A limb centre fits, lends and repairs arm prostheses with its own technicians, and pays for the repairs. It needs a powered prosthetic right hand, medium adult size, for people who have lost a hand below the elbow and control the prosthesis by muscle signals.

Wearers want to pinch, turn a key, hold a bottle, carry a bag and point with one finger. They must be able to change grip without putting down what the other hand holds. A grip must hold with the supply switched off. Knocks on the back of the fingers are daily events. An overload should cost a cheap piece that a technician can replace with hand tools.

The hand fits the centre's existing forearm sockets. Each has a 27 mm bore with dogs for a 4 mm keyway, a 33.1 mm bore with a locking groove, and a mouth 42 mm across and 5 mm deep. A 9 mm coaxial plug with four contacts brings power and two electrode signals. The wearer must be able to turn the hand at the wrist, and take it off with the other hand at any angle. At fittings it stands upright on a level counter.

The maker is a small precision-engineering shop with one fitter. It can spend 15,000 euros on tooling.

| Target | Value |
|---|---|
| Volume | 200 a year |
| Works cost | 4,500 euros at most |
| Length beyond the socket, fingers open | 220 mm at most |
| Palm width at the knuckles | 90 mm at most |
| Mass with its stand | 520 g at most |
| Carried in hooked fingers | 23 kg |
| Lifted by one fingertip / by the thumb | 1 kg / 1.5 kg |
| Four fingers, open to closed | 1 s at most |
| Supply | 7.4 V, 22 W lasting, 6 A peak |
| Air temperature | -20 to 45 °C |
| Drop | 1 m |

# The design

**From a carried bag to a joint torque**

A 23 kg bag pulls with 226 N, or 56 N a finger. Hung 44 mm from the knuckle, that is 2.5 N m. Four fingertips closing on the thumb press with an estimated 19 N each. Their 76 N, 89 mm from the thumb's joint, makes 6.8 N m. Both loads are held, not moved, and must stay put without current. The drives therefore have to lock themselves.

**Six motors, and where they lie**

One motor with a balance bar would save mass, but it can't hold the index straight while the others close. A thumb set by hand needs the other hand, which may be full. So each finger has a motor and the thumb has two.

Motors inside the fingers would free the palm. But the little finger has only 32.5 mm between its joints, and the motor is 40 mm long. The four finger motors, 10 mm across, therefore lie in the palm, with the knuckles 18 to 20 mm apart across the palm. The thumb is long enough to carry its own bending motor.

**A screw instead of a brake**

A ball screw would waste less power, but it runs backward under load and needs a brake. I use a greased M4 x 0.7 screw. Its lead angle is atan(0.7 / (π x 3.55)) = 3.6°, under the thread's friction angle of about 8°, so it locks. At 31% efficiency, the motor's 65 mN m peak gives 2π x 0.065 x 0.31 / 0.0007 = 181 N.

Two steel links turn a 9 mm crank on the finger. The effective arm is 7.5 mm wide open, 9 mm near mid-stroke and 6.1 mm closed. The hook load thus puts up to 2.5 / 0.0061 = 410 N on the screw. A thrust bearing rated at 1,590 N takes it, so none reaches the gearhead. At 1,250 rpm the 12.2 mm stroke takes 0.84 s.

**One link curls the finger**

A tendon would need tensioning and would wear where it bends. A steel link 1.2 mm thick crosses the finger instead. It is anchored 5 mm from the knuckle pin, behind it, and meets the outer segment's fork 4.5 mm from the middle pin, in front. The middle joint turns about 98° while the knuckle turns 86°. A compression spring on the link takes up play and opens a folded finger.

**What gives way first**

A self-locking finger can't yield to a knock. So its nut pushes a loose slider, and pulls it back only by a spring leaf. About 3 N on the back of the fingertip should free the slider and let the finger fold; this is to be tested, as is the leaf's life under daily knocks.

Forced backward, the finger shears the slider's waisted brass trunnions at an estimated 900 N. That is over twice the hook load, and 900 x 7.5 / 131 = 52 N on the middle fingertip. The 131 mm is the fingertip's travel per radian of the knuckle, since the middle joint turns with it. At 900 N the crank pin presses on the finger's nylon eyes and, wide open, on half the width of the nylon saddle between the links: 900 / (2.52 x 4.3 + 1.26 x 7.7) = 44 MPa. Sintered PA12 breaks at about 48, and at less in 45 °C air. The slider's webs must therefore be thinned, and whether it then parts first is to be tested.

The thumb has aluminium shear pins, which part at 675 N a plane. The bending pin has two planes, so it gives at 1,350 N. The full grip puts 6.8 / 0.0075 = 910 N on it; its fatigue life must be worked out.

**A thumb that swings and bends about one point**

The swing and bend axes cross in the middle of a round root of 16.7 mm radius. The root turns in a palm hollow of 17.8 mm radius, so the gap stays even. A worm and a sector of a 30-tooth wheel swing the thumb and lock it. At 42% efficiency, under the half that would let them run back, they give 0.105 x 30 x 0.42 = 1.3 N m. A guard shuts in the teeth.

**Fourteen nylon shapes and no steel moulds**

There are 14 different nylon pieces. Injection moulds at 3,000 euros each would cost 42,000 euros, so the tooling limit rules them out. I sinter the pieces in PA12. That allows curved pockets and inside bores, but running gaps must be 0.25 mm and pin seats are reamed. The money goes on seven rubber moulds, for the finger sleeves, thumb and palm covers, and cuff.

Knuckle blocks, thumb frame and thumb bracket are milled from 7075 aluminium, with each drive's bores cut in line. The chassis is milled from the same alloy. The thumb's cross and the forks are small and highly loaded, so they are milled from tempered 420 steel. All five digits share the same screw, collar, motor and drive links, which keeps batches larger, the works cost lower and the centre's stock smaller.

**Letting go of the forearm**

Twenty balls in a sliding cage lock the wrist plug into the socket's groove. A button at one place on the cage would be out of reach at some wrist angles. Instead, a forked lever in the hand lifts the cage by its round flange. Its knob stands out of the back, where the other hand presses and pulls in one grasp. Three ball plungers and nine holes give a click every 40°. A bored aluminium stand takes the plug at fittings. Whether every pose balances on its 35 mm base has yet to be calculated.

**Leads past moving joints**

The wrist's coaxial receptacle also serves as slip ring. One supply lead runs to a board under the back shell, and six leads run from the board to the motors. Only the thumb's lead crosses moving joints. It passes close to both axes, and a bight in the palm gives the 11 mm that bending draws. A membrane key on the back selects the grip. It takes the other hand, which may be full, so the firmware must also step to the next grip when the wearer tenses both muscles at once. It must do so only while the hand is open, so that nothing held is dropped.

**Building and mending**

Each finger is built on its knuckle block and held by two screws. The swing drive goes onto the chassis first, then the fingers, wrist plate, palm shell, thumb, board and wrist plug. The back shell and cuff close the hand.

The thumb's bending pin is reached by removing the thumb shell. The swing's pin lies deeper, and needs the thumb's cross out. A sheared slider is slower to renew: shells, board and motor cap come off, then the finger. I accept this to keep the drives inside the palm, but the lead screw and pressed crank pin must come out too. Whether hand tools suffice stays open, and must be tried.

**Check**

- Length: met. From the cuff's lower edge, 113.5 + 45 + 40 = 199 mm, against 220.
- Palm width: met, 78 mm against 90.
- Mass: missed. The estimate is 586 g; the six motors alone weigh 105 g. To lose 66 g, the steel plug body, chassis and knuckle blocks, 136 g together, must be lightened by nearly half and their strength worked out again. If that falls short, would the centre accept a heavier hand?
- Hook load: to be tested. The screw bearing and slider have margin. The nylon under the crank pin bears at most 410 / (2.52 x 4.3 + 1.26 x 7.7) = 20 MPa, against about 48, but its creep in a long carry must be measured.
- Fingertip, 1 kg: to be tested. Wide open, the middle finger gives 181 x 7.5 / 131 = 10.4 N against 9.8 N, before pin friction.
- Thumb, 1.5 kg: to be tested. 181 x 7.5 / 89 = 15.3 N against 14.7 N. Sideways, with the thumb spread, the swing drive gives 1.3 / 0.083 = 15.7 N. Friction and the digits' own weight may use up these margins: then the cranks must be longer and the swing gearhead stronger.
- Closing time: 0.84 s at the motor's rated speed; to be tested under load.
- Lasting power: to be tested. Four fingers at rated torque draw 4 x 0.58 A x 7.4 V = 17 W, but all six motors would draw (5 x 0.58 + 0.29) x 7.4 = 24 W. The firmware must therefore let their sum pass 2.8 A, or 21 W, for no more than 1 s at a time, and keep its mean over any 10 s within that.
- Peak current: four fingers would reach 6 A by themselves, and the board takes up to 0.08 A. The firmware must therefore cap the motors' sum at 5.9 A; to be tested.
- Temperature and drop: to be tested.
- Works cost: not costed. Sintered nylon, shared drive pieces and bought motors serve it.
- Volume and tooling: the processes suit 200 a year, but one fitter's hours have still to be timed; the seven rubber moulds are not costed.

Other weak spots remain. The finger slots are open, so the board is varnished and the lead screws and links are stainless, but the hand is not for washing. Under 76 N the thumb's pad moves an estimated 1.5 mm. The 26.94 mm nose and 33 mm cage enter the 27 and 33.1 mm bores, but a socket and its groove must be measured before the plug is made.

The hand still lacks the lighter pieces and the thinner slider. I can't release it until the mass and costs are settled and a test has shown that the slider parts before the nylon.

design.py (build123d, millimetres) builds the pieces and their assembly, and ends with product, the parts list, where each made piece names the folder of its shop programs. Its other words: bodies: what moves as one, the first standing still; joins: how the copies of a body hold; joints: a tree, each at 0 in the pose drawn; stops: copies that meet at the end of a range; loops: pins that close a linkage; couples: gears, screws, belts and cables; followers: pushed along until they touch; springs: their two ends; cables: drawn only; order: each copy with the way it comes from, and how far; show: about six seconds of the product at work; bends: pressed aside as the other moves; yearly: how many are made in a year; spec: the ratings, loads, sizes and flows of such a product; drives: what moves each axis; tools: tool points with their payload. Part 1 of 3:

FILE: design.py
"""Bionic prosthetic hand: right, medium size, six motors, standing on its wrist plug.

Z runs from the wrist to the fingertips, the palm faces -Y and the thumb lies toward +X.
A gear motor, lead screw and pair of links close each digit; a crossed link curls each middle joint; a worm swings the thumb.
"""
import math
from functools import cache
from typing import NamedTuple

from build123d import *


class Segment(NamedTuple):
    length: float  # knuckle pin to middle pin
    opens: float
    spring: str  # that lies in it


class Spring(NamedTuple):
    wire: float
    coils: int
    free: float
    fitted: float


class Finger(NamedTuple):
    x: float  # knuckle pin
    z: float
    fan: float  # toward the thumb
    size: str  # of its first segment and coupling link
    outer: float  # middle pin to fingertip
    tip: float  # width of the fingertip


# Fingers
SEGMENTS = {"Long": Segment(45.5, 7, "Return spring"), "Medium": Segment(42.5, 7, "Return spring"), "Short": Segment(32.5, 12, "Short return spring")}
FINGERS = {
    "index": Finger(25.3, 131, 3.5, "Medium", 41, 11.5),
    "middle": Finger(7, 130.5, 1.5, "Long", 44, 11.5),
    "ring": Finger(-12.5, 124.5, -2.5, "Medium", 39, 10.5),
    "little": Finger(-31.7, 116, -9.5, "Short", 36, 10.5),
}
KNUCKLE_POSE, MIDDLE_POSE = 14, 31  # forward of upright; forward of the first segment
KNUCKLE_TRAVEL = 86
ROOT_W, ROOT_R = 16.4, 7.3  # first segment at the knuckle
NECK_W, NECK_R = 12.6, 4.6  # and at the middle joint
SEAM = 5.1  # middle pin to the outer segment's foot
SLOT_L, SLOT_BACK = 10, 4.2  # the fork's slot, below and behind the middle pin
BLOCK_W, HEAD_R = 8, 7
NOTCH_W, NOTCH_FLOOR = 1.4, 0.3
BUFFER_D, BUFFER_AT = 3.5, (-5.45, -5.7)  # the finger closes on this rubber cord
FORK_W, FORK_R, FORK_SLOT = 4, 3.8, 1.7
TANG_AT, TANG_R, TANG_REAM = (2.7, 16), 1.9, 2.07  # cross pin of the fork's tang, and the reamer that cleans its sintered hole
FORK_FLOOR = (2.3, 21)  # distance and direction of the floor of its slot
ANCHOR, FORK_PIN = (5, 55), (4.5, 150)  # radius and angle of the coupling link's pins
LINK_T, LINK_W, EYE_R = 1.2, 2.4, 2
SPRINGS = {  # they open the fingers, and stay under 35% of the wire's strength through 7 mm of stroke
    "Return spring": Spring(0.45, 32, 38, 26),  # 4.2 to 6.6 N
    "Short return spring": Spring(0.4, 24, 29, 19),  # 2.7 to 4.6 N
}
SPRING_D, SPRING_V, LUG_FACE, LUG_T, PIP_R = 3.6, -3.9, 8.6, 2.2, 0.9  # each lies in a bore behind the coupling link, and bears on a lug short of the fork's pin
SLEEVE_STRETCH, WAIST_Z, WAIST = 0.15, 23, 0.5  # the sleeve grips its core and sinks into a waist

# Pins, bushes and fits
JOINT_PIN, LINK_PIN, CRANK_PIN, SHEAR_PIN = 3, 2.01, 2.52, 2.52
BUSH_D, BUSH_L, MIDDLE_BUSH_L, BUSH_FLANGE, BUSH_FLANGE_T = 4.5, 4, 3, 7.5, 0.75
RUN, SIDE, PRINT_GAP = 0.04, 0.1, 0.25  # play of a pin, of a thrust face and of a sintered face
PRESS, LEAD_IN = 0.01, 0.3  # seats of dowels and small bearings are reamed so much under size, and chamfered
JOINT_SEAT, LINK_SEAT, BUSH_SEAT = JOINT_PIN - 2 * PRESS, LINK_PIN - PRESS, BUSH_D  # reamed H6
LINK_EYE, CRANK_EYE = 2.05, 2.56
CORNER = 1.6  # inside radius of milled pieces
M2, M2_CLEAR, M2_LOOSE, M2_HEAD, M2_SINK = 2, 2.2, 2.4, 4.2, 4.5
M3, M3_CLEAR, M3_HEAD = 3, 3.4, 6
SET_D, SET_L = 2.5, 2.5

# Screw drive, along Z below its joint pin
CRANK_R, CRANK_OPEN, THUMB_CRANK, CRANK_BOSS = 9, -35, 17, 3.6
DRIVE_LINK, DRIVE_LINK_W = 19.5, 4.4
SCREW_Y, SCREW_D, SCREW_LEAD = 7, 4, 0.7
NUT_D, TRUNNION_D, CLIP_GROOVE, CLIP_GROOVE_W, CLIP_T = 7, 2.5, 1.9, 0.55, 0.5
SIDES, LINK_X, CLIP_X = (1, -1), BLOCK_W / 2 + SIDE + LINK_T / 2, BLOCK_W / 2 + LINK_T + 2 * SIDE
NUT_END = CLIP_X + 1.2
SLIDER_T, SLIDER_BEVEL, NUT_T, NUT_BEVEL = 3.6, 0.7, 4.4, 1  # the bevels clear the round corners at both ends of the bed
FUSE_WEB, FUSE_NOTCH = 0.8, 1.5  # the slider's trunnions are waisted: they shear at 0.9 kN, and the finger then swings free
CATCH_T, CATCH_W, CATCH_SLOT, CATCH_FOOT, CATCH_BAR = 0.3, 7.6, 0.4, -3.6, 1  # the leaf by which a finger's nut pulls its slider
HEEL_Y, HEEL_TOP = 4.7, -2.4  # of the nut, in which the leaf stands
CATCH_Y, CATCH_PRELOAD = NUT_D / 2 + (CATCH_SLOT - CATCH_T) / 2, 0.15  # it is drawn unbent, so far into the tooth that it presses on
TOOTH_BAND, TOOTH_W, TOOTH_BASE, TOOTH_CREST, TOOTH_FLANK = 8.6, 3, 3.1, CATCH_Y + 0.35, 60  # on the slider's back, in the leaf's window
BED_Y = SCREW_Y - NUT_D / 2 - 0.05
WALL_TOP, THUMB_WALL, WALL_FACE, WALL_Y = -6.5, -7.8, -9.8, 10.5  # the wall that carries the tip bearing
FOOT_TOP, THUMB_FOOT_TOP, FOOT_END, FOOT_W, FOOT_FRONT, FOOT_FILLET = -31.2, -29.5, -44.4, 14.6, 0, 3.1
MOTOR_Z, MOTOR_D, MOTOR_BOSS, MOTOR_L, SWING_MOTOR_L, GEARHEAD_L, ENCODER_L = -40.4, 10, 12, 40, 32, 13, 3
FOOT_BACK, FOOT_BEVEL, MOTOR_TAIL = SCREW_Y + MOTOR_BOSS / 2, (FOOT_W - MOTOR_BOSS) / 2, MOTOR_Z - MOTOR_L
TIP_BORE, TIP_D, TIP_W, TIP_FLANGE = 2, 5, 2.5, 0.6  # MF52 bearing
THRUST_BORE, THRUST_D, THRUST_W, THRUST_RACE, THRUST_Z = 6, 12, 4.5, 1.3, -33.6  # F6-12M thrust ball bearing
GUIDE_BORE, GUIDE_D, GUIDE_W = 4, 7, 2  # MR74 bearing
COLLAR_D, COLLAR_TOP, COLLAR_END, COLLAR_NOTCH, COLLAR_WASHER = 10.8, THRUST_Z + 1.2, -36.5, 1.5, 0.3  # the washer is picked to leave 0.1 of end play
POCKET_W, POCKET_FLOOR, POCKET_TOP = THRUST_D + 2 * SIDE, THRUST_Z - THRUST_W, COLLAR_TOP + SIDE + COLLAR_WASHER
SHOULDER_D, PASSAGE, TIP_MOUTH, TIP_SHOULDER, SCREW_NECK = 5.4, 6.8, 5.5, 2.8, 3
JOURNAL, TIP_JOURNAL, TIP_FLOAT = GUIDE_BORE - 0.02, TIP_BORE - 0.01, 0.25  # the collar takes thrust both ways; the tip floats
MOTOR_FLAT, SET_Z = 4.7, MOTOR_Z - 1.7  # a set screw on the gearhead's flat holds and clocks the motor
TANG_W, TANG_L, SHAFT_END = 1.2, 2.5, MOTOR_Z + 0.3
OUTLET_Y, OUTLET_L, OUTLET_WAY, LEAD_D, TIE_Z = -5.8, 2.5, 3.4, 1.5, -54  # where a motor's lead leaves, the width of a way for it, and where the thumb's is tied
BLOCK_SCREWS, BLOCK_TAP = (-18, -27), 6

# Thumb: swing and bend axes cross in the middle of its round root
THUMB_AT = Vector(21.5, -21.3, 70)
SWING_POSE, BEND_POSE = 45, 20  # outward from straight ahead; outward from upright
SWING_RANGE, BEND_RANGE = (-15, 55), (-52, 8)
THUMB_R, THUMB_L, THUMB_TIP = 16.7, 97, 8
CROSS_H, CROSS_BACK, CROSS_SHOULDER, CROSS_LUG, CROSS_EYE_R = 14, 3.5, -3.7, 5.1, 2.3
TAIL_AT, TAIL_TOP, TAIL_END = (-1.7, -4.9), -1, -7.3  # the shear pin that ties the sector to the cross's tail
CHEEK_X, CHEEK_R, BRIDGE, SPINE_Y, WEB_Y = BLOCK_W / 2 + SIDE + BUSH_L, BED_Y, (-12.5, -16), -1, 2.3
FRAME_LUG, CRUSH_W, CRUSH_H = 10, 2, 0.15  # the shell is pushed onto two lugs of the frame's bridge, and by crush ribs onto its foot
THUMB_SCREWS, THUMB_SCREW_Y, THUMB_SCREW_X, THUMB_TAP = (-20, -27), 1.2, 8.7, 4.5
MODULE, WHEEL_TEETH, WHEEL_W, WORM_D, WORM_L, BACKLASH = 0.8, 30, 5, 9.4, 8.8, 0.08
WORM_LEAD, PRESSURE_ANGLE = math.pi * MODULE, 20
HELIX = math.degrees(math.atan(MODULE / WORM_D))
WHEEL_R = MODULE * WHEEL_TEETH / 2 / math.cos(math.radians(HELIX))
WORM_Y, WORM_Z = 16.75, -23.2  # centre distance; the worm's middle along its own drive
WORM_HUB, WORM_HUB_L, WORM_PIN, WORM_PIN_L = 7.2, 4.6, 1.5, 6
WORM_BEARING_D, WORM_BEARING_W, WORM_PASSAGE = 9, 4, 7.9  # 684 bearing
RING_D, RING_BORE, RING_L, RING_NOSE, RING_SLOT, FINE_PITCH = 10, 7, 3.2, 1, (1.5, 0.6), 0.5  # the ring that clamps it
RING_Z = MOTOR_Z + RING_L
RING_RUN_OUT, RING_STEP, WORM_SHOULDER = RING_Z - 0.9, RING_Z + 0.3, RING_Z + WORM_BEARING_W
RIM_R, FAN_R, HUB_R, HUB_BORE, SKIRT, SKIRT_HOLE = 9.1, 10.3, 4.6, 6, (-110, 110), 3.2  # of the sector
GUARD_R, GUARD_T, GUARD_END = 14.1, 0.8, 188  # the guard that shuts in its teeth and the worm
SECTOR_GAPS = [k * 360 / WHEEL_TEETH for k in range(-6, 3)]
ARM_GAP, ARM_TOP, ARM_R, ARM_W, ARM_ANGLE, ARM_FILLET = CROSS_H / 2 + 2 * SIDE, CROSS_H / 2 + SIDE + BUSH_L, 3.5, 5.4, 25, 3.1
BRACKET_Y, BRACKET_X, BRACKET_STEP, FAR_WALL = (10.8, 15.8), (-30.5, 7.5), (4, 13.3), WORM_L / 2 + SIDE + BUSH_FLANGE_T
LEAD_NOTCH, LEAD_NOTCH_X = 2, 1.5  # the thumb's lead slides through the bracket's top edge
BRACKET_SCREWS, SPOT_FACE, SET_LUG = ((-28, 8.5), (-28, -8.5), (-21, -8.5)), 10.5, 2.5
HOUSING_W, WINDOW_W, WINDOW_NECK, WINDOW_R = 17.6, 13, 9, 2.1  # the bracket's walls round the worm, and the window between them
STOP_R = (CROSS_BACK + JOINT_PIN / 2) / math.cos(math.radians(SWING_RANGE[1] - SWING_RANGE[0]) / 2)  # the cross's back meets this pin at both ends of the swing

# Chassis, board and their pillars
CHASSIS_FRONT, CHASSIS_WEB, CHASSIS_BACK, CHASSIS_TAP = -13.5, -10, -5.5, 5.3
RIB_X, RIB_Y, RIB_Z = (-16, 2.5), -17, (48, 86.2)  # bridges the thumb bracket's seat
CHASSIS_RELIEFS = ((33, RIB_Z[0]), (RIB_Z[1], 120))
FOOT_SCREWS, FOOT_SCREW_Y, FOOT_SCREW_SEAT, FOOT_TAP = (-14, -7, 7, 14), -9.5, 3.2, 7.5
PALM_SCREWS = ((-9, 37.8), (13.5, 39.3), (-3.5, 96))  # a key reaches them past the board
CRADLE_SCREWS, CRADLE_SCREW_SEAT = ((-12, 41.6), (-2.2, 55.5), (12.7, 45.8)), 10.8
CRADLE_Y, CRADLE_TOP, CRADLE_SEAT, HOOP_X = (-1.5, 13.2), 58.5, MOTOR_D + 0.2, (-16, -10)  # a motor's tail has less play there than its pilot allows
LEAD_SLOT, WEB_GAP = 2, (3.6, 4.5)  # each lead is laid into a slot under its motor; the wall is open where two tails draw together
PILLAR_FLATS, PILLAR_L, PILLAR_STUD, PILLAR_TAP = 3.5, 19, 4, 5
BOARD_PILLARS = ((-2.3, 50.5), (12.7, 50.5), (-2.3, 79.2), (13.7, 79.2))  # the upper two stand on the thumb bracket
SHELL_PILLARS = ((-13, 35), (13, 35), (-2.7, 106))
BOARD_AT = Vector(0.5, CHASSIS_BACK + PILLAR_L, 42)  # middle of its lower edge
BOARD_W, BOARD_L, BOARD_T, TAB_W, TAB_L, TONGUE_W, TONGUE_L = 44, 46, 1.2, 30, 12, 15, 9.5
EAR_X, EAR_W, EAR_L = -5.3, 10, 8.5  # carries the socket of the switch
SOCKETS = {  # ways, place of the mouth on the board, and the way it faces
    "index": (6, -17.7, TAB_L, -1), "middle": (6, -9.3, 0, -1), "ring": (6, 9.3, 0, -1), "little": (6, 17.7, TAB_L, -1),
    "thumb": (6, -13.7, BOARD_L, 1), "swing": (6, 3, BOARD_L, 1), "wrist": (4, 0, -TONGUE_L, -1), "switch": (6, EAR_X, BOARD_L, -1),
}
SOCKET_PITCH, SOCKET_L, SOCKET_H, SOCKET_BACK, PLUG_OUT = 0.8, 2.8, 1.75, 0.7, 1.5  # Hirose DF52
SUPPLY_W, SUPPLY_L, SUPPLY_H = 12, 7.7, 2  # Molex Pico-Lock 2.0, four ways
FILM_SOCKET, FILM_W, FILM_T, FILM_LEVEL = (7.1, 5.6, 2), 3.5, 0.3, 0.9  # Hirose FH12, six ways at 0.5, and the film tail that it takes
SWITCH_AT, SWITCH_SIZE, SWITCH_T = (2, 21, 72), (14, 20), 0.8

# Wrist: quick-disconnect plug of the forearm socket
STAND_D, STAND_H, STAND_FLOOR, STAND_HOLE = 35, 7, 1.5, 12
PLUG_NOSE, PLUG_D, PLUG_Z, PLUG_TOP, PLUG_RECESS = 27, 29.6, 2, 16.5, 23
KEYWAY_W, KEYWAY_DEPTH = 4, 2  # across the nose, for the dogs of the socket
CAGE_D, BALL_D, BALL_R, BALL_Z, BALLS = 33, 2.5, 15.6, 9.4, 20
BALL_WINDOW, BALL_TRACK = 2.4, (32.2, 2.6)  # the balls lie loose in a track inside the cage, behind windows too small to pass them
LOCK_D, LOCK_TOP, PLUG_NECK, RAMP_L = 2 * BALL_R - BALL_D, BALL_Z + 0.4, 27.8, 0.9  # the land that holds the balls out, and the neck that lets them in
CAGE_TOP, CAGE_LEDGE, CAGE_SKIRT, CAGE_SPRING = 15.4, 12.4, 31.2, (28.2, 31)
CAGE_FLANGE, CAGE_FLANGE_Z = 36, CAGE_TOP - 1  # it lies in the socket's mouth, 42 across and 5 deep, with the lever's toes
LEVER_PIVOT, LEVER_TURN, LEVER_T, LEVER_PIN_L, LEVER_PIN_DEPTH, PLATE_FLAT = (8.3, 21), 14.5, 1.8, 5, 3, CAGE_FLANGE / 2 + SIDE
TOE_Y, TOE_Z, YOKE_Z, KNOB_W, KNOB_Y, KNOB_Z = (0, 3), (12.8, CAGE_FLANGE_Z - 0.2), (26.8, 30.3), 12, (17, 26), (30.7, 33.7)
SPIGOT_D, SPIGOT_END, WRIST_BUSH_D, WRIST_BUSH_L, WRIST_FLANGE, CIRCLIP_GROOVE = 14, 2.6, 16, 11, 22, 13.4
PLATE_D, PLATE_Z, PLATE_TOP = 42, 17.5, 23
WASHER_Z = PLUG_TOP - WRIST_BUSH_L - 0.55
SEAL_Z, SEAL_GROOVE, CIRCLIP_W, COAX_D, COAX_THREAD = 13, (12.4, 1.4), 1.1, 9, 10
DETENTS, DETENT_R, DETENT_D, DETENT_T, DETENT_PINS, DETENT_PIN_R = 9, 13.4, 2, 0.8, (10, 170), 12.2
DETENT_RING, DETENT_PIN_DEPTH, DETENT_EYE, COAX_THREAD_L, COAX_CORE_L, FOOT_SLOT = 30.8, 4, 2.1, 5, 6.5, 0.5
PLUNGERS, PLUNGER_D, PLUNGER_L, PLUNGER_BALL, PLUNGER_STROKE = (30, 150, 270), 5, 12, 3, 0.9
CHASSIS_FOOT = PLATE_TOP - FOOT_SLOT

# Skin: rows of (z, x0, x1, y0, y1, fullness in front, fullness behind)
CUFF_Z, CUFF_TOP, CUFF_LIP, CUFF_HOLE = 17, 26, 1.5, 41
WRIST_X, WRIST_Y = 26, 24  # half axes
COVER_T, SKIN_T, PARTING_Y = 1, 2.5, 2  # silicone; silicone and shell together; seam of the shells
LAP, LAP_GAP = 1.5, 0.2  # the palm shell's rim reaches in under the back shell's
PALM_ROWS = [
    (CUFF_Z, -WRIST_X, WRIST_X, -WRIST_Y, WRIST_Y, 2, 2),
    (CUFF_TOP, -WRIST_X, WRIST_X, -WRIST_Y, WRIST_Y, 2, 2),
    (36, -25.6, 25.6, -23, 23.5, 2, 3.4),
    (44, -26.9, 27.8, -23, 23, 2.1, 3.6),
    (54, -29.2, 31.5, -24, 22.5, 2.5, 3.8),
    (66, -32.8, 32.5, -24, 22, 2.6, 4.2),
    (80, -36.6, 34, -22, 21.5, 2.8, 4.6),
    (94, -38.7, 35.5, -19, 20.5, 3.1, 4.4),
    (106, -39.5, 36.5, -16.5, 18, 3.5, 4),
    (114, -38.5, 37.5, -15.5, 16.5, 3.8, 3.8),
    (122, -31, 38, -13.5, 15, 3.6, 3.8),
    (127, -19, 38, -9.5, 13.5, 3.2, 3.4),
    (131, -5, 37, -4, 11, 2.8, 3),
    (133.5, 7, 33, 0, 7, 2.4, 2.4),
]
THUMB_ROWS = [  # along the thumb from its root; +Y is its back
    (-THUMB_R, -THUMB_R, THUMB_R, -THUMB_R, THUMB_R, 2, 2),
    (10, -14.7, 14.3, -13.6, 18, 2.1, 2.1),
    (24, -12, 11.2, -6.5, 20, 3, 2.3),
    (40, -10.3, 10.2, -4.5, 21, 4.6, 2.6),
    (58, -9, 8.5, -3.3, 20.5, 2.9, 2.3),
    (76, -8.3, 8.7, -3.5, 17.1, 2.5, 2.4),
    (THUMB_L, -7.3, 8, -5, 10.5, 2.2, 2.2),
]
THUMB_CUTS = (((0.35, 0.9, 0.2), -2.6), ((0.15, 0.35, 0.9), -1.5), ((0.55, 0.6, 0.6), -2.8))  # normal and level of the faces of its opening
CREASE_R = 17.8
CREASE_ROWS = [  # the hollow of the palm in which the thumb's root turns, from THUMB_AT
    (-CREASE_R, -CREASE_R, CREASE_R, -CREASE_R, CREASE_R, 2, 2),
    (8, -17, 19, -24, 16, 2, 2),
    (16, -14, 22, -28, 12, 2, 2.1),
    (26, -10, 27, -32, 8.7, 2, 2.1),
    (40, -4, 32, -36, 1, 2, 2.1),
]
POCKET_ROWS = ((CRANK_R + CRANK_BOSS + 0.3, 0.5), (-4, 0.5), (-11, 6), (-40, 6))  # y and corner radius
DECK, CEILING = -8.3, -10.3  # top and underside of the palm's top, below each knuckle pin
PALM_STEPS, BACK_STEPS = (8, -8), (9.7, -8)  # where the underside steps from finger to finger in each shell
CRANK_FLOOR = DECK - 0.8  # the back shell's deck is sunk under each crank
ROOT_POCKET, RIM_T = ROOT_W + 0.6, 0.9  # width of a pocket, and the blunt edge in which the back shell ends behind it


# ---------------------------------------------------------------- shapes

def polar(radius, degrees):
    return radius * math.cos(math.radians(degrees)), radius * math.sin(math.radians(degrees))


def box(x, y, z):
    """A block between pairs of coordinates; one number is a width about zero."""
    spans = [sorted(v) if isinstance(v, tuple) else (-v / 2, v / 2) for v in (x, y, z)]
    return Solid.make_box(*(b - a for a, b in spans), Plane(origin=tuple(a for a, _ in spans)))


def rod(d, start, end):
    way = Vector(end) - Vector(start)
    return Solid.make_cylinder(d / 2, way.length, Plane(origin=start, z_dir=way))


def seat(d, start, end, both=False):
    """A bore with a lead-in at its start, or at both ends."""
    way, mouth = Vector(end) - Vector(start), d + 2 * LEAD_IN
    far = [(d, way.length - LEAD_IN), (mouth, way.length)] if both else [(d, way.length)]
    return Plane(origin=start, z_dir=way) * Solid.revolve(half_section((0, 0), (mouth, 0), (d, LEAD_IN), *far, (0, way.length)), 360, Axis.Z)


def pin_seat(d, width, y=0, z=0):
    return seat(d, (-width / 2, y, z), (width / 2, y, z), both=True)


def outline(*corners):
    """The face inside a band laid anticlockwise round (u, v, radius); a negative radius is hollow, none is sharp."""
    corners = [(Vector(c[0], c[1]), c[2] if len(c) > 2 else 0) for c in corners]
    lines = []
    for (a, ra), (b, rb) in zip(corners, corners[1:] + corners[:1]):
        heading = math.atan2((b - a).Y, (b - a).X) + math.asin((ra - rb) / (b - a).length)
        out = Vector(math.sin(heading), -math.cos(heading))
        lines.append((a + out * ra, b + out * rb))
    edges = []
    for (a, b), (c, _) in zip(lines, lines[1:] + lines[:1]):
        edges.append(Edge.make_line(a, b))
        if (c - b).length > 1e-6:
            edges.append(Edge.make_tangent_arc(b, b - a, c))
    return Face(Wire(edges))


def half_section(*points):
    """The face that is revolved about Z, from (diameter, z) points."""
    return Face(Wire.make_polygon([(d / 2, 0, z) for d, z in points]))


def section(z, x0, x1, y0, y1, front, back):
    """A closed outline at height z; a fullness of 2 is an ellipse, 4 nearly square."""
    points = []
    for step in range(24):
        c, s = polar(1, 60 + 15 * step)
        n = back if s > 0 else front
        r = (abs(c) ** n + abs(s) ** n) ** (-1 / n)
        points.append(Vector((x0 + x1 + (x1 - x0) * r * c) / 2, (y0 + y1 + (y1 - y0) * r * s) / 2, z))
    return Wire([Edge.make_spline(points, periodic=True, parameters=list(range(25)))])


def dome(row, depth):
    """Rows that close an end over depth."""
    z, x0, x1, y0, y1, *fullness = row
    x, y = (x0 + x1) / 2, (y0 + y1) / 2
    turns = [polar(1, angle) for angle in range(6, 91, 14)]
    return [(z + depth * (1 - c), x + (x0 - x) * s, x + (x1 - x) * s, y + (y0 - y) * s, y + (y1 - y) * s, *fullness) for c, s in turns]


def even(rows, count):
    """Rows at even steps, on curves that pass through the given ones without overshoot."""
    steps = [math.hypot(b[0] - a[0], max(abs(v - u) for u, v in zip(a[1:5], b[1:5]))) for a, b in zip(rows, rows[1:])]
    rates = [[(v - u) / h for u, v in zip(a, b)] for a, b, h in zip(rows, rows[1:], steps)]
    slopes = [rates[0], *([2 * p * q / (p + q) if p * q > 0 else 0 for p, q in zip(a, b)] for a, b in zip(rates, rates[1:])), rates[-1]]
    out = []
    for i in range(count):
        s, k = i * sum(steps) / (count - 1), 0
        while k < len(steps) - 1 and s > steps[k]:
            s, k = s - steps[k], k + 1
        t, h = s / steps[k], steps[k]
        out.append([(1 + 2 * t) * (1 - t) ** 2 * a + t * (1 - t) ** 2 * h * p + t * t * (3 - 2 * t) * b + t * t * (t - 1) * h * q
                    for a, b, p, q in zip(rows[k], rows[k + 1], slopes[k], slopes[k + 1])])
    return out


def body(rows, count, wall=0, start=0, end=0):
    """A smooth solid through rows, wall inside them; start and end are the depths of domed ends."""
    def slope(k, i):
        a, b = rows[max(k - 1, 0)], rows[min(k + 1, len(rows) - 1)]
        return min(abs((b[i] - a[i]) / (b[0] - a[0])), 1.5)

    rows = [(r[0], *(r[i] + wall * math.hypot(1, slope(k, i)) * (1 if i % 2 else -1) for i in range(1, 5)), *r[5:]) for k, r in enumerate(rows)]
    if start:
        rows = dome((rows[0][0] + wall, *rows[0][1:]), start - wall) + rows[1:]
    if end:
        rows = rows[:-1] + dome((rows[-1][0] - wall, *rows[-1][1:]), wall - end)[::-1]
    return Solid.make_loft([section(*r) for r in even(rows, count)])


@cache
def palm_body(wall=0):
    return body(PALM_ROWS[:-2] if wall > COVER_T else PALM_ROWS, 28, wall)


@cache
def thumb_body(wall=0):
    return body(THUMB_ROWS, 36, wall, start=THUMB_R, end=THUMB_TIP)


@cache
def crease_body(wall=0):
    return body(CREASE_ROWS, 18, -wall, start=CREASE_R).translate(THUMB_AT)


def first_body(size):
    length, root, neck = SEGMENTS[size].length, ROOT_W / 2, NECK_W / 2
    return body([(-11, -root, root, -ROOT_R, 9.3, 4, 4),
                 (3, -root, root, -ROOT_R, 9.3, 3, 3.8),
                 (length / 2, -7.1, 7.1, -5.8, 9, 4.4, 3),
                 (length - 5, -neck, neck, -NECK_R - 0.1, 8, 4.2, 2.7),
                 (length + 7, -neck + 0.2, neck - 0.2, -NECK_R, 7.4, 3.6, 2.6)], 12)  # flat toward the palm, with blended edges


def outer_body(name):
    length, tip = FINGERS[name].outer, FINGERS[name].tip / 2
    return body([(-2, -6.1, 6.1, -4.2, 8.6, 2.6, 2.6),
                 (8, -6.2, 6.2, -3.3, 9.7, 2.4, 2.4),
                 (length * 0.45, -tip - 0.4, tip + 0.4, -2.2, 9.6, 2.2, 2.2),
                 (length, -tip, tip, -2.8, 2 * tip - 3.4, 2.1, 2.1)], 24, end=tip)


def core_body(name, wall=0):
    waist = [(WAIST_Z + step, sink - 3.9, 3.9 - sink, sink - 0.7, 6.5 - sink, 2.8, 2.8) for step, sink in ((-3, 0), (0, WAIST), (3, 0))]
    return body([(-4, -5.2, 5.2, -2.4, 7.8, 2.5, 2.5), *waist, (FINGERS[name].outer - 3, -3.3, 3.3, 0.2, 5.8, 2.2, 2.2)], 32, wall, end=3)


# ---------------------------------------------------------------- places

def block_place(name):
    finger = FINGERS[name]
    return Pos(finger.x, 0, finger.z) * Rot(0, finger.fan, 0)


def first_place(name):
    return block_place(name) * Rot(KNUCKLE_POSE, 0, 0)


def middle_place(name):
    return first_place(name) * Pos(0, 0, SEGMENTS[FINGERS[name].size].length)


def outer_place(name):
    return middle_place(name) * Rot(MIDDLE_POSE, 0, 0)


def fork_pin(size):
    """Where the coupling link meets the fork, from the knuckle pin."""
    return (Vector(0, SEGMENTS[size].length) + Vector(polar(*FORK_PIN))).rotate(Axis.Z, KNUCKLE_POSE)


def coupling_length(size):
    return (fork_pin(size) - Vector(polar(*ANCHOR))).length


def middle_turn(size, knuckle):
    """Degrees by which the middle joint follows a turn of the knuckle."""
    to_anchor = Vector(polar(ANCHOR[0], ANCHOR[1] - KNUCKLE_POSE - knuckle)) - Vector(0, SEGMENTS[size].length)
    spread = math.acos((to_anchor.length**2 + FORK_PIN[0] ** 2 - coupling_length(size) ** 2) / (2 * to_anchor.length * FORK_PIN[0]))
    return math.degrees(math.atan2(to_anchor.Y, to_anchor.X) - spread) + 360 - FORK_PIN[1]


def nut_z(crank):
    y, z = polar(CRANK_R, crank)
    return z - math.sqrt(DRIVE_LINK**2 - (y - SCREW_Y) ** 2)


def across(x, y=0, z=0, way=1, turn=0):
    """A place whose Z runs along X, as pins and links lie."""
    return Plane(origin=(x, y, z), x_dir=(0, *polar(1, turn)), z_dir=(way, 0, 0)).location


def link_place(start, end, x):
    way = Vector(end) - Vector(start)
    return across(x - LINK_T / 2, *tuple(start)[:2], turn=math.degrees(math.atan2(way.Y, way.X)))


def coupling_frame(size):
    """The coupling link's place, from the knuckle pin."""
    return link_place(polar(*ANCHOR), fork_pin(size), 0)


def spring_length(size):
    return SPRINGS[SEGMENTS[size].spring].fitted


def spring_seat(size):
    """The return spring's seat in the first segment, from the knuckle pin; Z runs along the coupling link."""
    return coupling_frame(size) * Pos(coupling_length(size) - LUG_FACE - spring_length(size), SPRING_V, LINK_T / 2) * Rot(0, 90, 0)


def facing(x, y, z, way):
    """A place whose Z runs along Y."""
    return Pos(x, y, z) * Rot(-90 * way, 0, 0)


CROSS_PLACE = Pos(THUMB_AT) * Rot(0, 0, 180 + SWING_POSE)  # +Y points outward
THUMB_PLACE = CROSS_PLACE * Rot(-BEND_POSE, 0, 0)
FRAME_PLACE = THUMB_PLACE * Rot(0, 180, 0)
SECTOR_PLACE = CROSS_PLACE * Rot(0, 0, -90)
SET_PLACE = facing(0, -MOTOR_FLAT - SET_L, SET_Z, -1)  # from a drive's axis
STOP_AT = polar(STOP_R, 90 + ARM_ANGLE)
WORM_AXIS = across(-WORM_Z, WORM_Y, turn=180)  # in the thumb bracket
BOARD_PLACE = Plane(origin=BOARD_AT, x_dir=(-1, 0, 0), z_dir=(0, 1, 0)).location
BOARD_HOLES = [(BOARD_AT.X - x, z - BOARD_AT.Z) for x, z in BOARD_PILLARS]
WORM_TIP = WORM_Z + FAR_WALL - BUSH_FLANGE_T
SCREW_TIP = WALL_FACE - TIP_FLANGE
OUTER_FOOT = Plane(origin=(0, *polar(SEAM, 90 - MIDDLE_POSE)), z_dir=(0, *polar(1, 90 - MIDDLE_POSE)))


# ---------------------------------------------------------------- fingers

def motor_seat(*beyond):
    """A motor's pilot bore with its set screw's hole, and the bores of (diameter, z) that follow it in line."""
    pilot = MOTOR_D + RUN
    bores = half_section((0, FOOT_END), (pilot + 0.4, FOOT_END), (pilot, FOOT_END + 0.2), (pilot, MOTOR_Z), *beyond, (0, beyond[-1][1]))
    return Solid.revolve(bores, 360, Axis.Z) + rod(SET_D, (0, 0, SET_Z), (0, -MOTOR_BOSS, SET_Z))


def screw_room(top):
    """The bores of a lead screw, and the pocket that takes its collar and thrust bearing from the back."""
    guide, tip, relief = GUIDE_D - PRESS, TIP_D - PRESS, CORNER / math.sqrt(2)
    with BuildPart() as room:
        add(motor_seat((guide + 0.5, MOTOR_Z), (guide, MOTOR_Z + 0.15), (guide, THRUST_Z), (PASSAGE, THRUST_Z), (PASSAGE, WALL_FACE),
                       (TIP_MOUTH, WALL_FACE), (tip, WALL_FACE + 0.15), (tip, top)))
        with BuildSketch(Plane.XZ.offset(POCKET_W / 2)):
            with Locations((0, (POCKET_FLOOR + POCKET_TOP) / 2)):
                RectangleRounded(POCKET_W, POCKET_TOP - POCKET_FLOOR, CORNER)
            with Locations(*((way * (THRUST_D / 2 - relief), POCKET_FLOOR + relief) for way in SIDES)):
                Circle(CORNER)  # clears the bearing's edge
        extrude(amount=-FOOT_W)
    return room.part


def foot_bevels():
    """What is taken off the corners of a foot's end."""
    corners = [outline((0, -FOOT_BEVEL), (FOOT_BEVEL, 0), (0, FOOT_BEVEL), (-FOOT_BEVEL, 0)).translate((way * FOOT_W / 2, FOOT_END)) for way in SIDES]
    return [Solid.extrude(Plane.XZ.offset(1) * corner, (0, FOOT_BACK + 2, 0)) for corner in corners]


def make_knuckle_block():
    groove = (BUFFER_AT[0] - 0.05, BUFFER_AT[1], -CORNER)
    crank_stop = (HEAD_R + 0.15, WALL_TOP + CORNER, -CORNER)  # the crank pin lands in this hollow when the finger is wide open
    with BuildPart() as block:
        with BuildSketch(Plane.YZ):
            add(outline((0, 0, HEAD_R), (-5.7, groove[1] + CORNER), groove, (-HEAD_R, groove[1] - CORNER), (-HEAD_R, FOOT_TOP),
                        (FOOT_FRONT - FOOT_FILLET, MOTOR_Z, -FOOT_FILLET), (FOOT_FRONT, FOOT_END + 0.8), (FOOT_FRONT + 0.8, FOOT_END),
                        (FOOT_BACK, FOOT_END), (FOOT_BACK, FOOT_TOP),
                        (BED_Y + CORNER, FOOT_TOP + CORNER, -CORNER), (BED_Y + CORNER, WALL_FACE - CORNER, -CORNER),
                        (WALL_Y, WALL_FACE), (WALL_Y, WALL_TOP), crank_stop))
        extrude(amount=FOOT_W / 2, both=True)
        add([box((way * BLOCK_W / 2, way * FOOT_W), 30, (FOOT_TOP, 10)) for way in (1, -1)], mode=Mode.SUBTRACT)
        add([pin_seat(JOINT_SEAT, BLOCK_W), pin_seat(LINK_SEAT, BLOCK_W, *polar(*ANCHOR))], mode=Mode.SUBTRACT)
        add(box(NOTCH_W, 30, (NOTCH_FLOOR, 10)), mode=Mode.SUBTRACT)
        add(foot_bevels(), mode=Mode.SUBTRACT)
        with Locations((0, SCREW_Y, 0)):
            add(screw_room(WALL_TOP + 0.7), mode=Mode.SUBTRACT)
        with Locations(*(facing(0, -HEAD_R, z, -1) for z in BLOCK_SCREWS)):
            Hole(M2 / 2, BLOCK_TAP)
    return block.part


def crank_eye(size):
    return polar(CRANK_R, CRANK_OPEN + SEGMENTS[size].opens - KNUCKLE_POSE)


def make_first_segment(size):
    length, opens, _ = SEGMENTS[size]
    y, z = crank = crank_eye(size)
    c, s = polar(1, -middle_turn(size, -opens))
    heel = length + (SEAM - 0.2 - 12 * s) / c  # the outer segment closes the seam when the finger is open
    flange, eye, pocket = SIDE + BUSH_FLANGE_T, DRIVE_LINK_W / 2 + PRINT_GAP, SPRING_D / 2 + PRINT_GAP
    spring, fitted = Plane(Rot(-KNUCKLE_POSE, 0, 0) * spring_seat(size)), spring_length(size)
    with BuildPart() as segment:
        add(first_body(size))
        with BuildSketch(Plane.YZ):
            add(outline((0, 0, ROOT_R - 0.2), (*crank, CRANK_BOSS - 0.2), (12, -3), (12, heel), (0, length, NECK_R - 0.1), (-10, length / 2)))
        extrude(amount=ROOT_W, both=True, mode=Mode.INTERSECT)
        add(rod(2 * CRANK_BOSS, (-8, y, z), (8, y, z)))  # holds the crank pin beside the drive links, and saddles it between them
        with BuildSketch(Plane.YZ):  # room for the block's head and wall
            add(outline((-12, 7.7), (-12, -12), (12, -12), (12, z - 1), (y, z - 1), (y + 0.6, z + 0.7), (y - 0.2, z + 1.6), (0, 0, HEAD_R + 0.4)))
        extrude(amount=BLOCK_W / 2 + PRINT_GAP, both=True, mode=Mode.SUBTRACT)
        with BuildSketch(*(Plane.YZ.offset(way * LINK_X) for way in SIDES)):  # for the drive links
            add(outline((-12, -12), (y + eye, -12), (*crank, eye), (-12, -3.8)))
        extrude(amount=LINK_T / 2 + PRINT_GAP, both=True, mode=Mode.SUBTRACT)
        with BuildSketch(Plane.YZ):  # for the coupling link
            add(outline((-1.8, 3), (6.6, 3), (4.9, 11), (0.8, length - SLOT_L + 1), (-4.3, length - SLOT_L + 1)))
        extrude(amount=LINK_T, both=True, mode=Mode.SUBTRACT)
        for along, sway in ((0, 0), (fitted - 9, 0), (fitted - 6, 0.7), (fitted + 1, 0.7)):  # a bore guides the spring, and widens where the link's lug sways
            with BuildSketch(spring.offset(along)):
                RectangleRounded(2 * pocket, 2 * (pocket + sway), pocket - 0.2)
        loft(ruled=True, mode=Mode.SUBTRACT)
        add(box(FORK_W + 2 * PRINT_GAP, (-10, SLOT_BACK), (length - SLOT_L, length + 10)), mode=Mode.SUBTRACT)
        # The bushes' flanges lie inside, where block and fork shut them in.
        add(box(FORK_W + 2 * flange, (-10, SLOT_BACK), (length - SLOT_BACK, length + 10)), mode=Mode.SUBTRACT)
        add(rod(BUSH_FLANGE + 2 * PRINT_GAP, (-BLOCK_W / 2 - flange, 0, 0), (BLOCK_W / 2 + flange, 0, 0)), mode=Mode.SUBTRACT)
        for inside, level in ((BLOCK_W / 2 + flange, 0), (FORK_W / 2 + flange, length)):
            add([seat(BUSH_SEAT, (way * inside, 0, level), (way * ROOT_W, 0, level)) for way in SIDES], mode=Mode.SUBTRACT)
        add(pin_seat(CRANK_EYE, 16, y, z), mode=Mode.SUBTRACT)
        with BuildSketch(Plane.YZ):  # way in for the anchor pin
            with Locations(polar(ANCHOR[0], ANCHOR[1] - KNUCKLE_POSE)):
                Circle(1.2)
        extrude(amount=-ROOT_W, mode=Mode.SUBTRACT)
    return segment.part


def fork_room():
    """The room that the fork takes in the outer segment and its sleeve."""
    front, back = (TANG_AT[0] + way * (TANG_R + PRINT_GAP) for way in (-1, 1))
    side = outline((-8, -5), (back, -5), (back, 18.3), (front, 18.3), (front, 11), (front - 1.4, 9.6), (-8, 9.6))
    return Solid.extrude(Plane.YZ.offset(-FORK_W / 2 - PRINT_GAP) * side, (FORK_W + 2 * PRINT_GAP, 0, 0))


def make_fingertip(name):
    with BuildPart() as core:  # under the sleeve
        add(core_body(name))
        split(bisect_by=OUTER_FOOT)
        add(fork_room(), mode=Mode.SUBTRACT)
        with Locations((0, TANG_AT[0], 0)):  # crush ribs centre the tang, and epoxy fills the gap between them
            add([box((way * FORK_W / 2, way * (FORK_W / 2 + 0.4)), 1.2, (6, TANG_AT[1] - 2)) for way in SIDES])
            add([box(1.2, (way * TANG_R, way * (TANG_R + 0.4)), (start, TANG_AT[1])) for way, start in zip(SIDES, (5, 11.5))])
        add(rod(LINK_EYE, (-8, *TANG_AT), (8, *TANG_AT)), mode=Mode.SUBTRACT)
    return core.part


def make_sleeve(name):
    with BuildPart() as sleeve:
        add(outer_body(name))
        split(bisect_by=OUTER_FOOT)
        add(core_body(name, SLEEVE_STRETCH), mode=Mode.SUBTRACT)
        add(fork_room(), mode=Mode.SUBTRACT)
    return sleeve.part


FORK_EYE = polar(FORK_PIN[0], FORK_PIN[1] - MIDDLE_POSE)


def make_fork():
    with BuildPart() as fork:
        with BuildSketch(Plane.YZ):
            add(outline((0, 0, FORK_R), (TANG_AT[0] + TANG_R - 1, 3, 1), (*TANG_AT, TANG_R), (TANG_AT[0] - TANG_R - CORNER, 10.9, -CORNER), (-2.6, 8.6, 0.6),
                        (*FORK_EYE, EYE_R)))
        extrude(amount=FORK_W / 2, both=True)
        for d, place in ((JOINT_SEAT, (0, 0)), (LINK_SEAT, FORK_EYE), (LINK_SEAT, TANG_AT)):
            add(seat(d, (-FORK_W / 2, *place), (FORK_W / 2, *place)), mode=Mode.SUBTRACT)
        with Locations(Rot(FORK_FLOOR[1], 0, 0)):
            add(box(FORK_SLOT, (-10, FORK_FLOOR[0]), 30), mode=Mode.SUBTRACT)
    return fork.part


def make_coupling_link(size):
    length = coupling_length(size)
    face, edge, end = length - LUG_FACE, -LINK_W / 2, SPRING_V - SPRING_D / 2
    lug = [(face - 0.5, edge - 0.5, -0.5), (face, SPRING_V + PIP_R), (face - PIP_R, SPRING_V, PIP_R), (face, SPRING_V - PIP_R), (face, end), (face + LUG_T - 1, end + 1, 1)]
    with BuildPart() as link:
        with BuildSketch():  # bowed round the middle pin at one end and the knuckle pin at the other; a pip on the lug centres the spring
            add(outline((0, 0, EYE_R), (5, edge - 6, -6), *lug, (face + LUG_T + 1.4, -2.2, -1.4), (length - 3.6, -2.9, -2.4), (length, 0, EYE_R),
                        (length - 3.5, 0.4, 2), (length - 10, 10 - edge, -10), (4, 3.2, -2.2)))
            with Locations((0, 0), (length, 0)):
                Circle(LINK_EYE / 2, mode=Mode.SUBTRACT)
        extrude(amount=LINK_T)
    return link.part


def make_return_spring(kind):
    return make_ring(SPRING_D - 2 * SPRINGS[kind].wire, SPRING_D, SPRINGS[kind].fitted)  # a compression spring with closed ends


# ---------------------------------------------------------------- screw drive

def make_drive_link():
    with BuildPart() as link:
        with BuildSketch():
            with Locations((DRIVE_LINK / 2, 0)):
                SlotCenterToCenter(DRIVE_LINK, DRIVE_LINK_W)
            with Locations((0, 0), (DRIVE_LINK, 0)):
                Circle(TRUNNION_D / 2, mode=Mode.SUBTRACT)
        extrude(amount=LINK_T)
        add(seat(TRUNNION_D, (DRIVE_LINK, 0, 0), (DRIVE_LINK, 0, LINK_T)), mode=Mode.SUBTRACT)  # lead-in for the pin
    return link.part


def motor_end(start, end):
    """Outline of the journal and shoulder that lead screw and worm shaft share."""
    return [(0, SHAFT_END), (JOURNAL - 0.6, SHAFT_END), (JOURNAL, SHAFT_END + 0.3), (JOURNAL, start), (SHOULDER_D, start), (SHOULDER_D, end)]


SCREW_SHOULDER, SCREW_THREAD = (COLLAR_END - 1, COLLAR_END), (COLLAR_END + 1.3, SCREW_TIP - 1)


def make_lead_screw():
    shoulder, end = SCREW_TIP - TIP_FLOAT, SCREW_TIP + TIP_W
    with BuildPart() as screw:
        revolve(half_section(*motor_end(*SCREW_SHOULDER), (SCREW_NECK, COLLAR_END), (SCREW_NECK, SCREW_THREAD[0]), *((SCREW_D, z) for z in SCREW_THREAD),
                             (TIP_SHOULDER, shoulder), (TIP_JOURNAL, shoulder), (TIP_JOURNAL, end - 0.3), (TIP_JOURNAL - 0.4, end), (0, end)))
        add(box(TANG_W, 10, (SHAFT_END, SHAFT_END + TANG_L)), mode=Mode.SUBTRACT)
    return screw.part


def make_collar():
    journal, pilot, top = THRUST_BORE - 0.02, PASSAGE - SIDE, COLLAR_TOP + COLLAR_WASHER
    with BuildPart() as collar:  # a blade holds it by a notch while the screw is run in, up to its shoulder
        revolve(half_section((SCREW_D, COLLAR_END), (journal - 0.4, COLLAR_END), (journal, COLLAR_END + 0.2), (journal, THRUST_Z), (COLLAR_D, THRUST_Z),
                             (COLLAR_D, COLLAR_TOP), (pilot, COLLAR_TOP), (pilot, top), (SCREW_D, top)))
        with PolarLocations(COLLAR_D / 2, 2):
            add(rod(COLLAR_NOTCH, (0, 0, THRUST_Z), (0, 0, COLLAR_TOP)), mode=Mode.SUBTRACT)
    return collar.part


def make_barrel(band=None):
    pin = TRUNNION_D - RUN
    half = [(NUT_D, BLOCK_W / 2), (pin, BLOCK_W / 2), (pin, CLIP_X), (CLIP_GROOVE, CLIP_X), (CLIP_GROOVE, CLIP_X + CLIP_GROOVE_W),
            (pin, CLIP_X + CLIP_GROOVE_W), (pin, NUT_END - 0.3), (pin - 0.4, NUT_END), (0, NUT_END)]
    with BuildPart() as barrel:
        revolve(half_section(*((d, -z) for d, z in half[::-1]), *half))
        if band:
            Cylinder(band / 2, TOOTH_W)
    return barrel.part


def make_drive_nut():
    with BuildPart() as nut:  # drives the thumb both ways
        add(make_barrel())
        add(rod(SCREW_D, (0, -NUT_D, 0), (0, NUT_D, 0)), mode=Mode.SUBTRACT)
    return nut.part


FUSE_NOTCHES = [(side * (FUSE_WEB + FUSE_NOTCH) / 2, end * (BLOCK_W + SIDE) / 2) for end in SIDES for side in SIDES]


def tooth_drop(y):
    """How far the tooth's holding flank lies under the slider's top."""
    return (y - TOOTH_BASE) / math.tan(math.radians(TOOTH_FLANK))


def make_finger_slider():
    top = SLIDER_T / 2
    with BuildPart() as slider:  # free on the screw: it breaks out of the nut's catch when the finger is knocked shut
        add(make_barrel(TOOTH_BAND))
        with BuildSketch():
            add(outline((SLIDER_BEVEL - NUT_D / 2, top), (-NUT_D / 2, top - SLIDER_BEVEL), (-NUT_D / 2, -top), (TOOTH_BASE, -top),
                        (TOOTH_CREST, TOOTH_CREST - TOOTH_BASE - top), (TOOTH_CREST, top - tooth_drop(TOOTH_CREST)), (TOOTH_BASE, top)))
        extrude(amount=NUT_END, both=True, mode=Mode.INTERSECT)
        add(seat(SCREW_D + SIDE, (0, -top, 0), (0, top, 0), both=True), mode=Mode.SUBTRACT)
        add([rod(FUSE_NOTCH, (x, -top, z), (x, top, z)) for x, z in FUSE_NOTCHES], mode=Mode.SUBTRACT)
    return slider.part


def make_finger_nut():
    side = NUT_D / 2
    with BuildPart() as nut:  # the block's bed keeps it from turning
        with BuildSketch(Plane.YZ):
            add(outline((side, 0), (-side, 0), (-side, NUT_BEVEL - NUT_T), (NUT_BEVEL - side, -NUT_T), (HEEL_Y, -NUT_T), (HEEL_Y, HEEL_TOP),
                        (side + CATCH_SLOT, HEEL_TOP), (side + CATCH_SLOT, CATCH_FOOT), (side, CATCH_FOOT)))
        extrude(amount=BLOCK_W / 2 - SIDE, both=True)
        Hole(SCREW_D / 2)
    return nut.part

def make_catch_leaf():
    """It pulls the finger open with up to 0.3 N m. A knock of 3 N on the fingertip bends it aside, and it snaps in again at the next grip."""
    bar = SLIDER_T - tooth_drop(CATCH_Y + CATCH_PRELOAD) - CATCH_FOOT
    with BuildPart() as leaf:
        with BuildSketch():
            RectangleRounded(CATCH_W, bar + CATCH_BAR, 0.3, align=(Align.CENTER, Align.MIN))
            with Locations((0, bar)):
                RectangleRounded(TOOTH_W + 0.8, SLIDER_T - 0.4, 0.3, align=(Align.CENTER, Align.MAX), mode=Mode.SUBTRACT)
        extrude(amount=CATCH_T)
    return leaf.part


# ---------------------------------------------------------------- thumb

def make_thumb_frame():
    inner, foot, side = BLOCK_W / 2 + 3 * SIDE, FOOT_W / 2, BLOCK_W / 2

    def lug(way):
        return [(way * (CHEEK_X + CORNER), BRIDGE[0] + CORNER, -CORNER), *((way * FRAME_LUG, z) for z in BRIDGE)]

    with BuildPart() as frame:
        with BuildSketch(Plane.XZ):
            add(outline((CHEEK_X, 5), (inner, 5), (inner - CORNER, THUMB_WALL + CORNER, -CORNER), (CORNER - inner, THUMB_WALL + CORNER, -CORNER),
                        (-inner, 5), (-CHEEK_X, 5), *lug(-1), (-side - CORNER, BRIDGE[1] - CORNER, -CORNER),
                        (-side - CORNER, THUMB_FOOT_TOP + CORNER, -CORNER), (-foot, THUMB_FOOT_TOP), (-foot, FOOT_END), (foot, FOOT_END),
                        (foot + CORNER, BRIDGE[1] - CORNER, -CORNER), *lug(1)[::-1]))
        extrude(amount=15, both=True)
        with BuildSketch(Plane.YZ):
            add(outline((0, 0, CHEEK_R), (SPINE_Y - 4, BRIDGE[0], -4), (SPINE_Y, FOOT_TOP), (FOOT_FRONT, POCKET_FLOOR), (FOOT_FRONT, FOOT_END),
                        (FOOT_BACK, FOOT_END), (FOOT_BACK, THUMB_FOOT_TOP), (BED_Y, THUMB_FOOT_TOP)))
        extrude(amount=15, both=True, mode=Mode.INTERSECT)
        add(pin_seat(BUSH_SEAT, 2 * CHEEK_X), mode=Mode.SUBTRACT)
        add(box(BLOCK_W, (BED_Y, WALL_Y), (WALL_FACE, THUMB_WALL)))
        with BuildSketch(Plane.XZ.offset(-WEB_Y)):  # room for the bracket's upper arm
            RectangleRounded(2 * inner, -2 * BRIDGE[0], CORNER)
        extrude(amount=10, mode=Mode.SUBTRACT)
        add(foot_bevels(), mode=Mode.SUBTRACT)
        with Locations((0, SCREW_Y, 0)):
            add(screw_room(THUMB_WALL + 1), mode=Mode.SUBTRACT)
        with Locations(*(across(foot, THUMB_SCREW_Y, z) for z in THUMB_SCREWS)):
            Hole(M2 / 2, THUMB_TAP)
    return frame.part


CROSS_CRANK = polar(CRANK_R, -THUMB_CRANK - BEND_POSE)


def make_thumb_cross():
    top = CROSS_H / 2
    with BuildPart() as cross:
        with BuildSketch(Plane.YZ):
            add(outline((TAIL_END, CROSS_CRANK[1] - CROSS_EYE_R), (*CROSS_CRANK, CROSS_EYE_R), (ARM_R, top), (-CROSS_BACK, top),
                        (-CROSS_BACK - CORNER, TAIL_TOP + CORNER, -CORNER), (TAIL_END, TAIL_TOP)))
        extrude(amount=BLOCK_W / 2, both=True)
        add(box(2 * BLOCK_W, (-CROSS_H, CROSS_LUG), (-CROSS_H, CROSS_SHOULDER)), mode=Mode.SUBTRACT)
        add(rod(HUB_BORE - 0.02, (0, 0, -top), (0, 0, CROSS_SHOULDER)))
        add(rod(CRANK_EYE, (*TAIL_AT, CROSS_SHOULDER), (*TAIL_AT, top)), mode=Mode.SUBTRACT)
        add(pin_seat(JOINT_SEAT, BLOCK_W), mode=Mode.SUBTRACT)
        add(rod(CRANK_EYE, *((way * BLOCK_W / 2, *CROSS_CRANK) for way in SIDES)), mode=Mode.SUBTRACT)  # square edges: the soft pin shears, and doesn't bend
        add(seat(JOINT_SEAT, (0, 0, top), (0, 0, -top), both=True), mode=Mode.SUBTRACT)
    return cross.part


def throat(z):
    """How much further out than in the middle the teeth stand at level z, where they wrap the worm."""
    return WORM_D / 2 - math.sqrt(WORM_D**2 / 4 - z**2)


def tooth_gap(z):
    """The outline of one gap of the worm wheel at level z, on +X."""
    pressure = math.radians(PRESSURE_ANGLE)
    base, pitch_gap = WHEEL_R * math.cos(pressure), math.pi * WHEEL_R / WHEEL_TEETH + BACKLASH - 2 * throat(z) * math.tan(pressure)

    def flank(r, way):
        roll = math.acos(min(base / r, 1))
        half = pitch_gap / 2 / WHEEL_R + math.tan(roll) - roll - math.tan(pressure) + pressure
        return Vector(*polar(r, way * math.degrees(half)), z)

    root, crest = WHEEL_R - 1.25 * MODULE + throat(z) / 2, WHEEL_R + 1.2 * MODULE
    low, high = ([flank(r, way) for r in (root, (root + crest) / 2, crest)] for way in (-1, 1))
    return Wire([Edge.make_three_point_arc(*low), Edge.make_line(low[2], high[2]), Edge.make_three_point_arc(*high[::-1]), Edge.make_line(high[0], low[0])])


SECTOR_PIN = (-TAIL_AT[1], TAIL_AT[0])


def make_sector_blank():
    first, last = SECTOR_GAPS[0], SECTOR_GAPS[-1]
    with BuildPart() as blank:
        with BuildSketch(Plane.XY.offset(-CROSS_H / 2)):  # hub and fan
            add(outline((0, 0, HUB_R), polar(FAN_R, SKIRT[0]), polar(30, -60), polar(30, 60), polar(FAN_R, SKIRT[1])))
            with Locations(Rot(0, 0, 180)):
                Circle(FAN_R, mode=Mode.INTERSECT)
        extrude(amount=CROSS_SHOULDER + CROSS_H / 2)
        for ends, outside, foot in ((SKIRT, FAN_R, CROSS_SHOULDER), ((first, last), WHEEL_R + MODULE, -WHEEL_W / 2)):
            with BuildSketch(Plane.XY.offset(foot)):  # a skirt that closes the guard from inside, and on it the rim, which ends in the middle of its last gaps
                add(outline((0, 0), *(polar(40, angle) for angle in (ends[0], 0, ends[1]))))
                with Locations(Rot(0, 0, 180)):
                    Circle(outside, mode=Mode.INTERSECT)
                    Circle(RIM_R, mode=Mode.SUBTRACT)
            extrude(amount=WHEEL_W / 2 - foot)
        add(seat(HUB_BORE, (0, 0, CROSS_SHOULDER), (0, 0, -CROSS_H)), mode=Mode.SUBTRACT)
        add(seat(TRUNNION_D, (*SECTOR_PIN, -CROSS_H / 2), (*SECTOR_PIN, CROSS_SHOULDER)), mode=Mode.SUBTRACT)
        add(rod(SKIRT_HOLE, (0, -FAN_R, 0), (0, FAN_R, 0)), mode=Mode.SUBTRACT)  # way for the bend pin
    return blank.part


def make_worm_sector():
    twist = math.degrees(math.tan(math.radians(HELIX)) / WHEEL_R)
    levels = [k * (WHEEL_W + SIDE) / 6 for k in range(-3, 4)]
    gap = Solid.make_loft([Rot(0, 0, twist * z) * tooth_gap(z) for z in levels])
    with BuildPart() as sector:
        add(make_sector_blank())
        with Locations(*(Rot(0, 0, angle) for angle in SECTOR_GAPS)):
            add(gap, mode=Mode.SUBTRACT)
    return sector.part


WORM_BEVEL, WORM_CREST, WORM_ROOT = 1.2, WORM_D + 2 * MODULE, WORM_D - 2.5 * MODULE
WORM_ENDS = (WORM_Z - WORM_L / 2, WORM_Z + WORM_L / 2)
WORM_HUB_END, WORM_PIN_Z = WORM_ENDS[0] - WORM_HUB_L, WORM_ENDS[0] - WORM_HUB_L / 2
WORM_GROOVE = WORM_Z - ((SWING_POSE * WHEEL_TEETH / 360 + 0.5) % 1 + 2) * WORM_LEAD  # its start, such that it faces the nearest tooth


def worm_gap(d):
    return WORM_LEAD / 2 + (d - WORM_D) * math.tan(math.radians(PRESSURE_ANGLE))


def worm_pin_hole():
    return rod(WORM_PIN, (-WORM_HUB, 0, WORM_PIN_Z), (WORM_HUB, 0, WORM_PIN_Z))


def make_worm_blank():
    low, high = WORM_ENDS
    with BuildPart() as blank:
        revolve(half_section((GUIDE_BORE, WORM_HUB_END), (WORM_HUB, WORM_HUB_END), (WORM_HUB, low), (WORM_CREST - 2 * WORM_BEVEL, low), (WORM_CREST, low + WORM_BEVEL),
                             (WORM_CREST, high - WORM_BEVEL), (WORM_CREST - 2 * WORM_BEVEL, high), (GUIDE_BORE, high)))
    return blank.part


def make_worm():
    flanks = [(d, worm_gap(d) / 2) for d in (WORM_ROOT, WORM_CREST + 0.2)]
    gap = half_section(*((d, WORM_GROOVE - w) for d, w in flanks), *((d, WORM_GROOVE + w) for d, w in flanks[::-1]))
    groove = Solid.sweep(gap, Wire([Edge.make_helix(WORM_LEAD, WORM_LEAD, WORM_D / 2, (0, 0, WORM_GROOVE))]), is_frenet=True)
    with BuildPart() as worm:
        add(make_worm_blank())
        for turn in range(5):
            add(groove.translate((0, 0, turn * WORM_LEAD)), mode=Mode.SUBTRACT)
        add(worm_pin_hole(), mode=Mode.SUBTRACT)
    return worm.part


def make_worm_shaft():
    step, end = WORM_TIP - 0.5, WORM_TIP + MIDDLE_BUSH_L
    with BuildPart() as shaft:
        revolve(half_section(*motor_end(WORM_SHOULDER, WORM_HUB_END), (JOURNAL, WORM_HUB_END), (JOURNAL, step - 0.5),
                             (JOINT_PIN, step), (JOINT_PIN, end - LEAD_IN), (JOINT_PIN - 2 * LEAD_IN, end), (0, end)))
        add([box(TANG_W, 10, (SHAFT_END, SHAFT_END + TANG_L)), worm_pin_hole()], mode=Mode.SUBTRACT)
    return shaft.part


def make_motor_ring():
    nose = RING_D - FINE_PITCH - SIDE
    with BuildPart() as ring:  # clamps the worm's bearing; the motor stops on it
        revolve(half_section((RING_BORE, 0), (nose, 0), (RING_D, 0.3), (RING_D, RING_L - RING_NOSE), (nose, RING_L - RING_NOSE), (nose, RING_L), (RING_BORE, RING_L)))
        add(box(RING_SLOT[0], 2 * RING_D, (0, RING_SLOT[1])), mode=Mode.SUBTRACT)  # for the driver
    return ring.part


BRACKET_BOSS = (FOOT_END - WORM_Z, COLLAR_TOP - WORM_Z)
BRACKET_TAPS = [(x - THUMB_AT.X, z - THUMB_AT.Z) for x, z in BOARD_PILLARS[2:]]


def bracket_outline(left, gap=0):
    """The bracket seen from the palm; its far corners are cut off to clear the skin."""
    right, top, corner = BRACKET_X[1] + gap, ARM_TOP + gap, BRACKET_X[1] - BRACKET_STEP[0]
    return outline((left, -top), (right - corner, -top), (right, corner - top), (right, top - corner), (right - corner, top), (left, top))


def worm_housing():
    """The bracket's housing seen from the palm: its walls run on along the worm to the far bush, and brace the two arms against each other."""
    (left, _), right, neck, wall, lug = BRACKET_BOSS, BRACKET_X[1], MOTOR_BOSS / 2, HOUSING_W / 2, SET_Z - WORM_Z + SET_LUG
    screw, pillar, hollow = BRACKET_SCREWS[2][0], BRACKET_TAPS[1][0], neck + ARM_FILLET
    return outline((left, -neck), (screw, -hollow, -ARM_FILLET), (screw + 4, -wall), *((right - 4, way * (wall - 4), 4) for way in (-1, 1)), (pillar + 4, wall),
                   (pillar, hollow, -ARM_FILLET), (lug + ARM_FILLET, hollow, -ARM_FILLET), (lug, ARM_TOP), (left, ARM_TOP))  # the lug takes the set screw
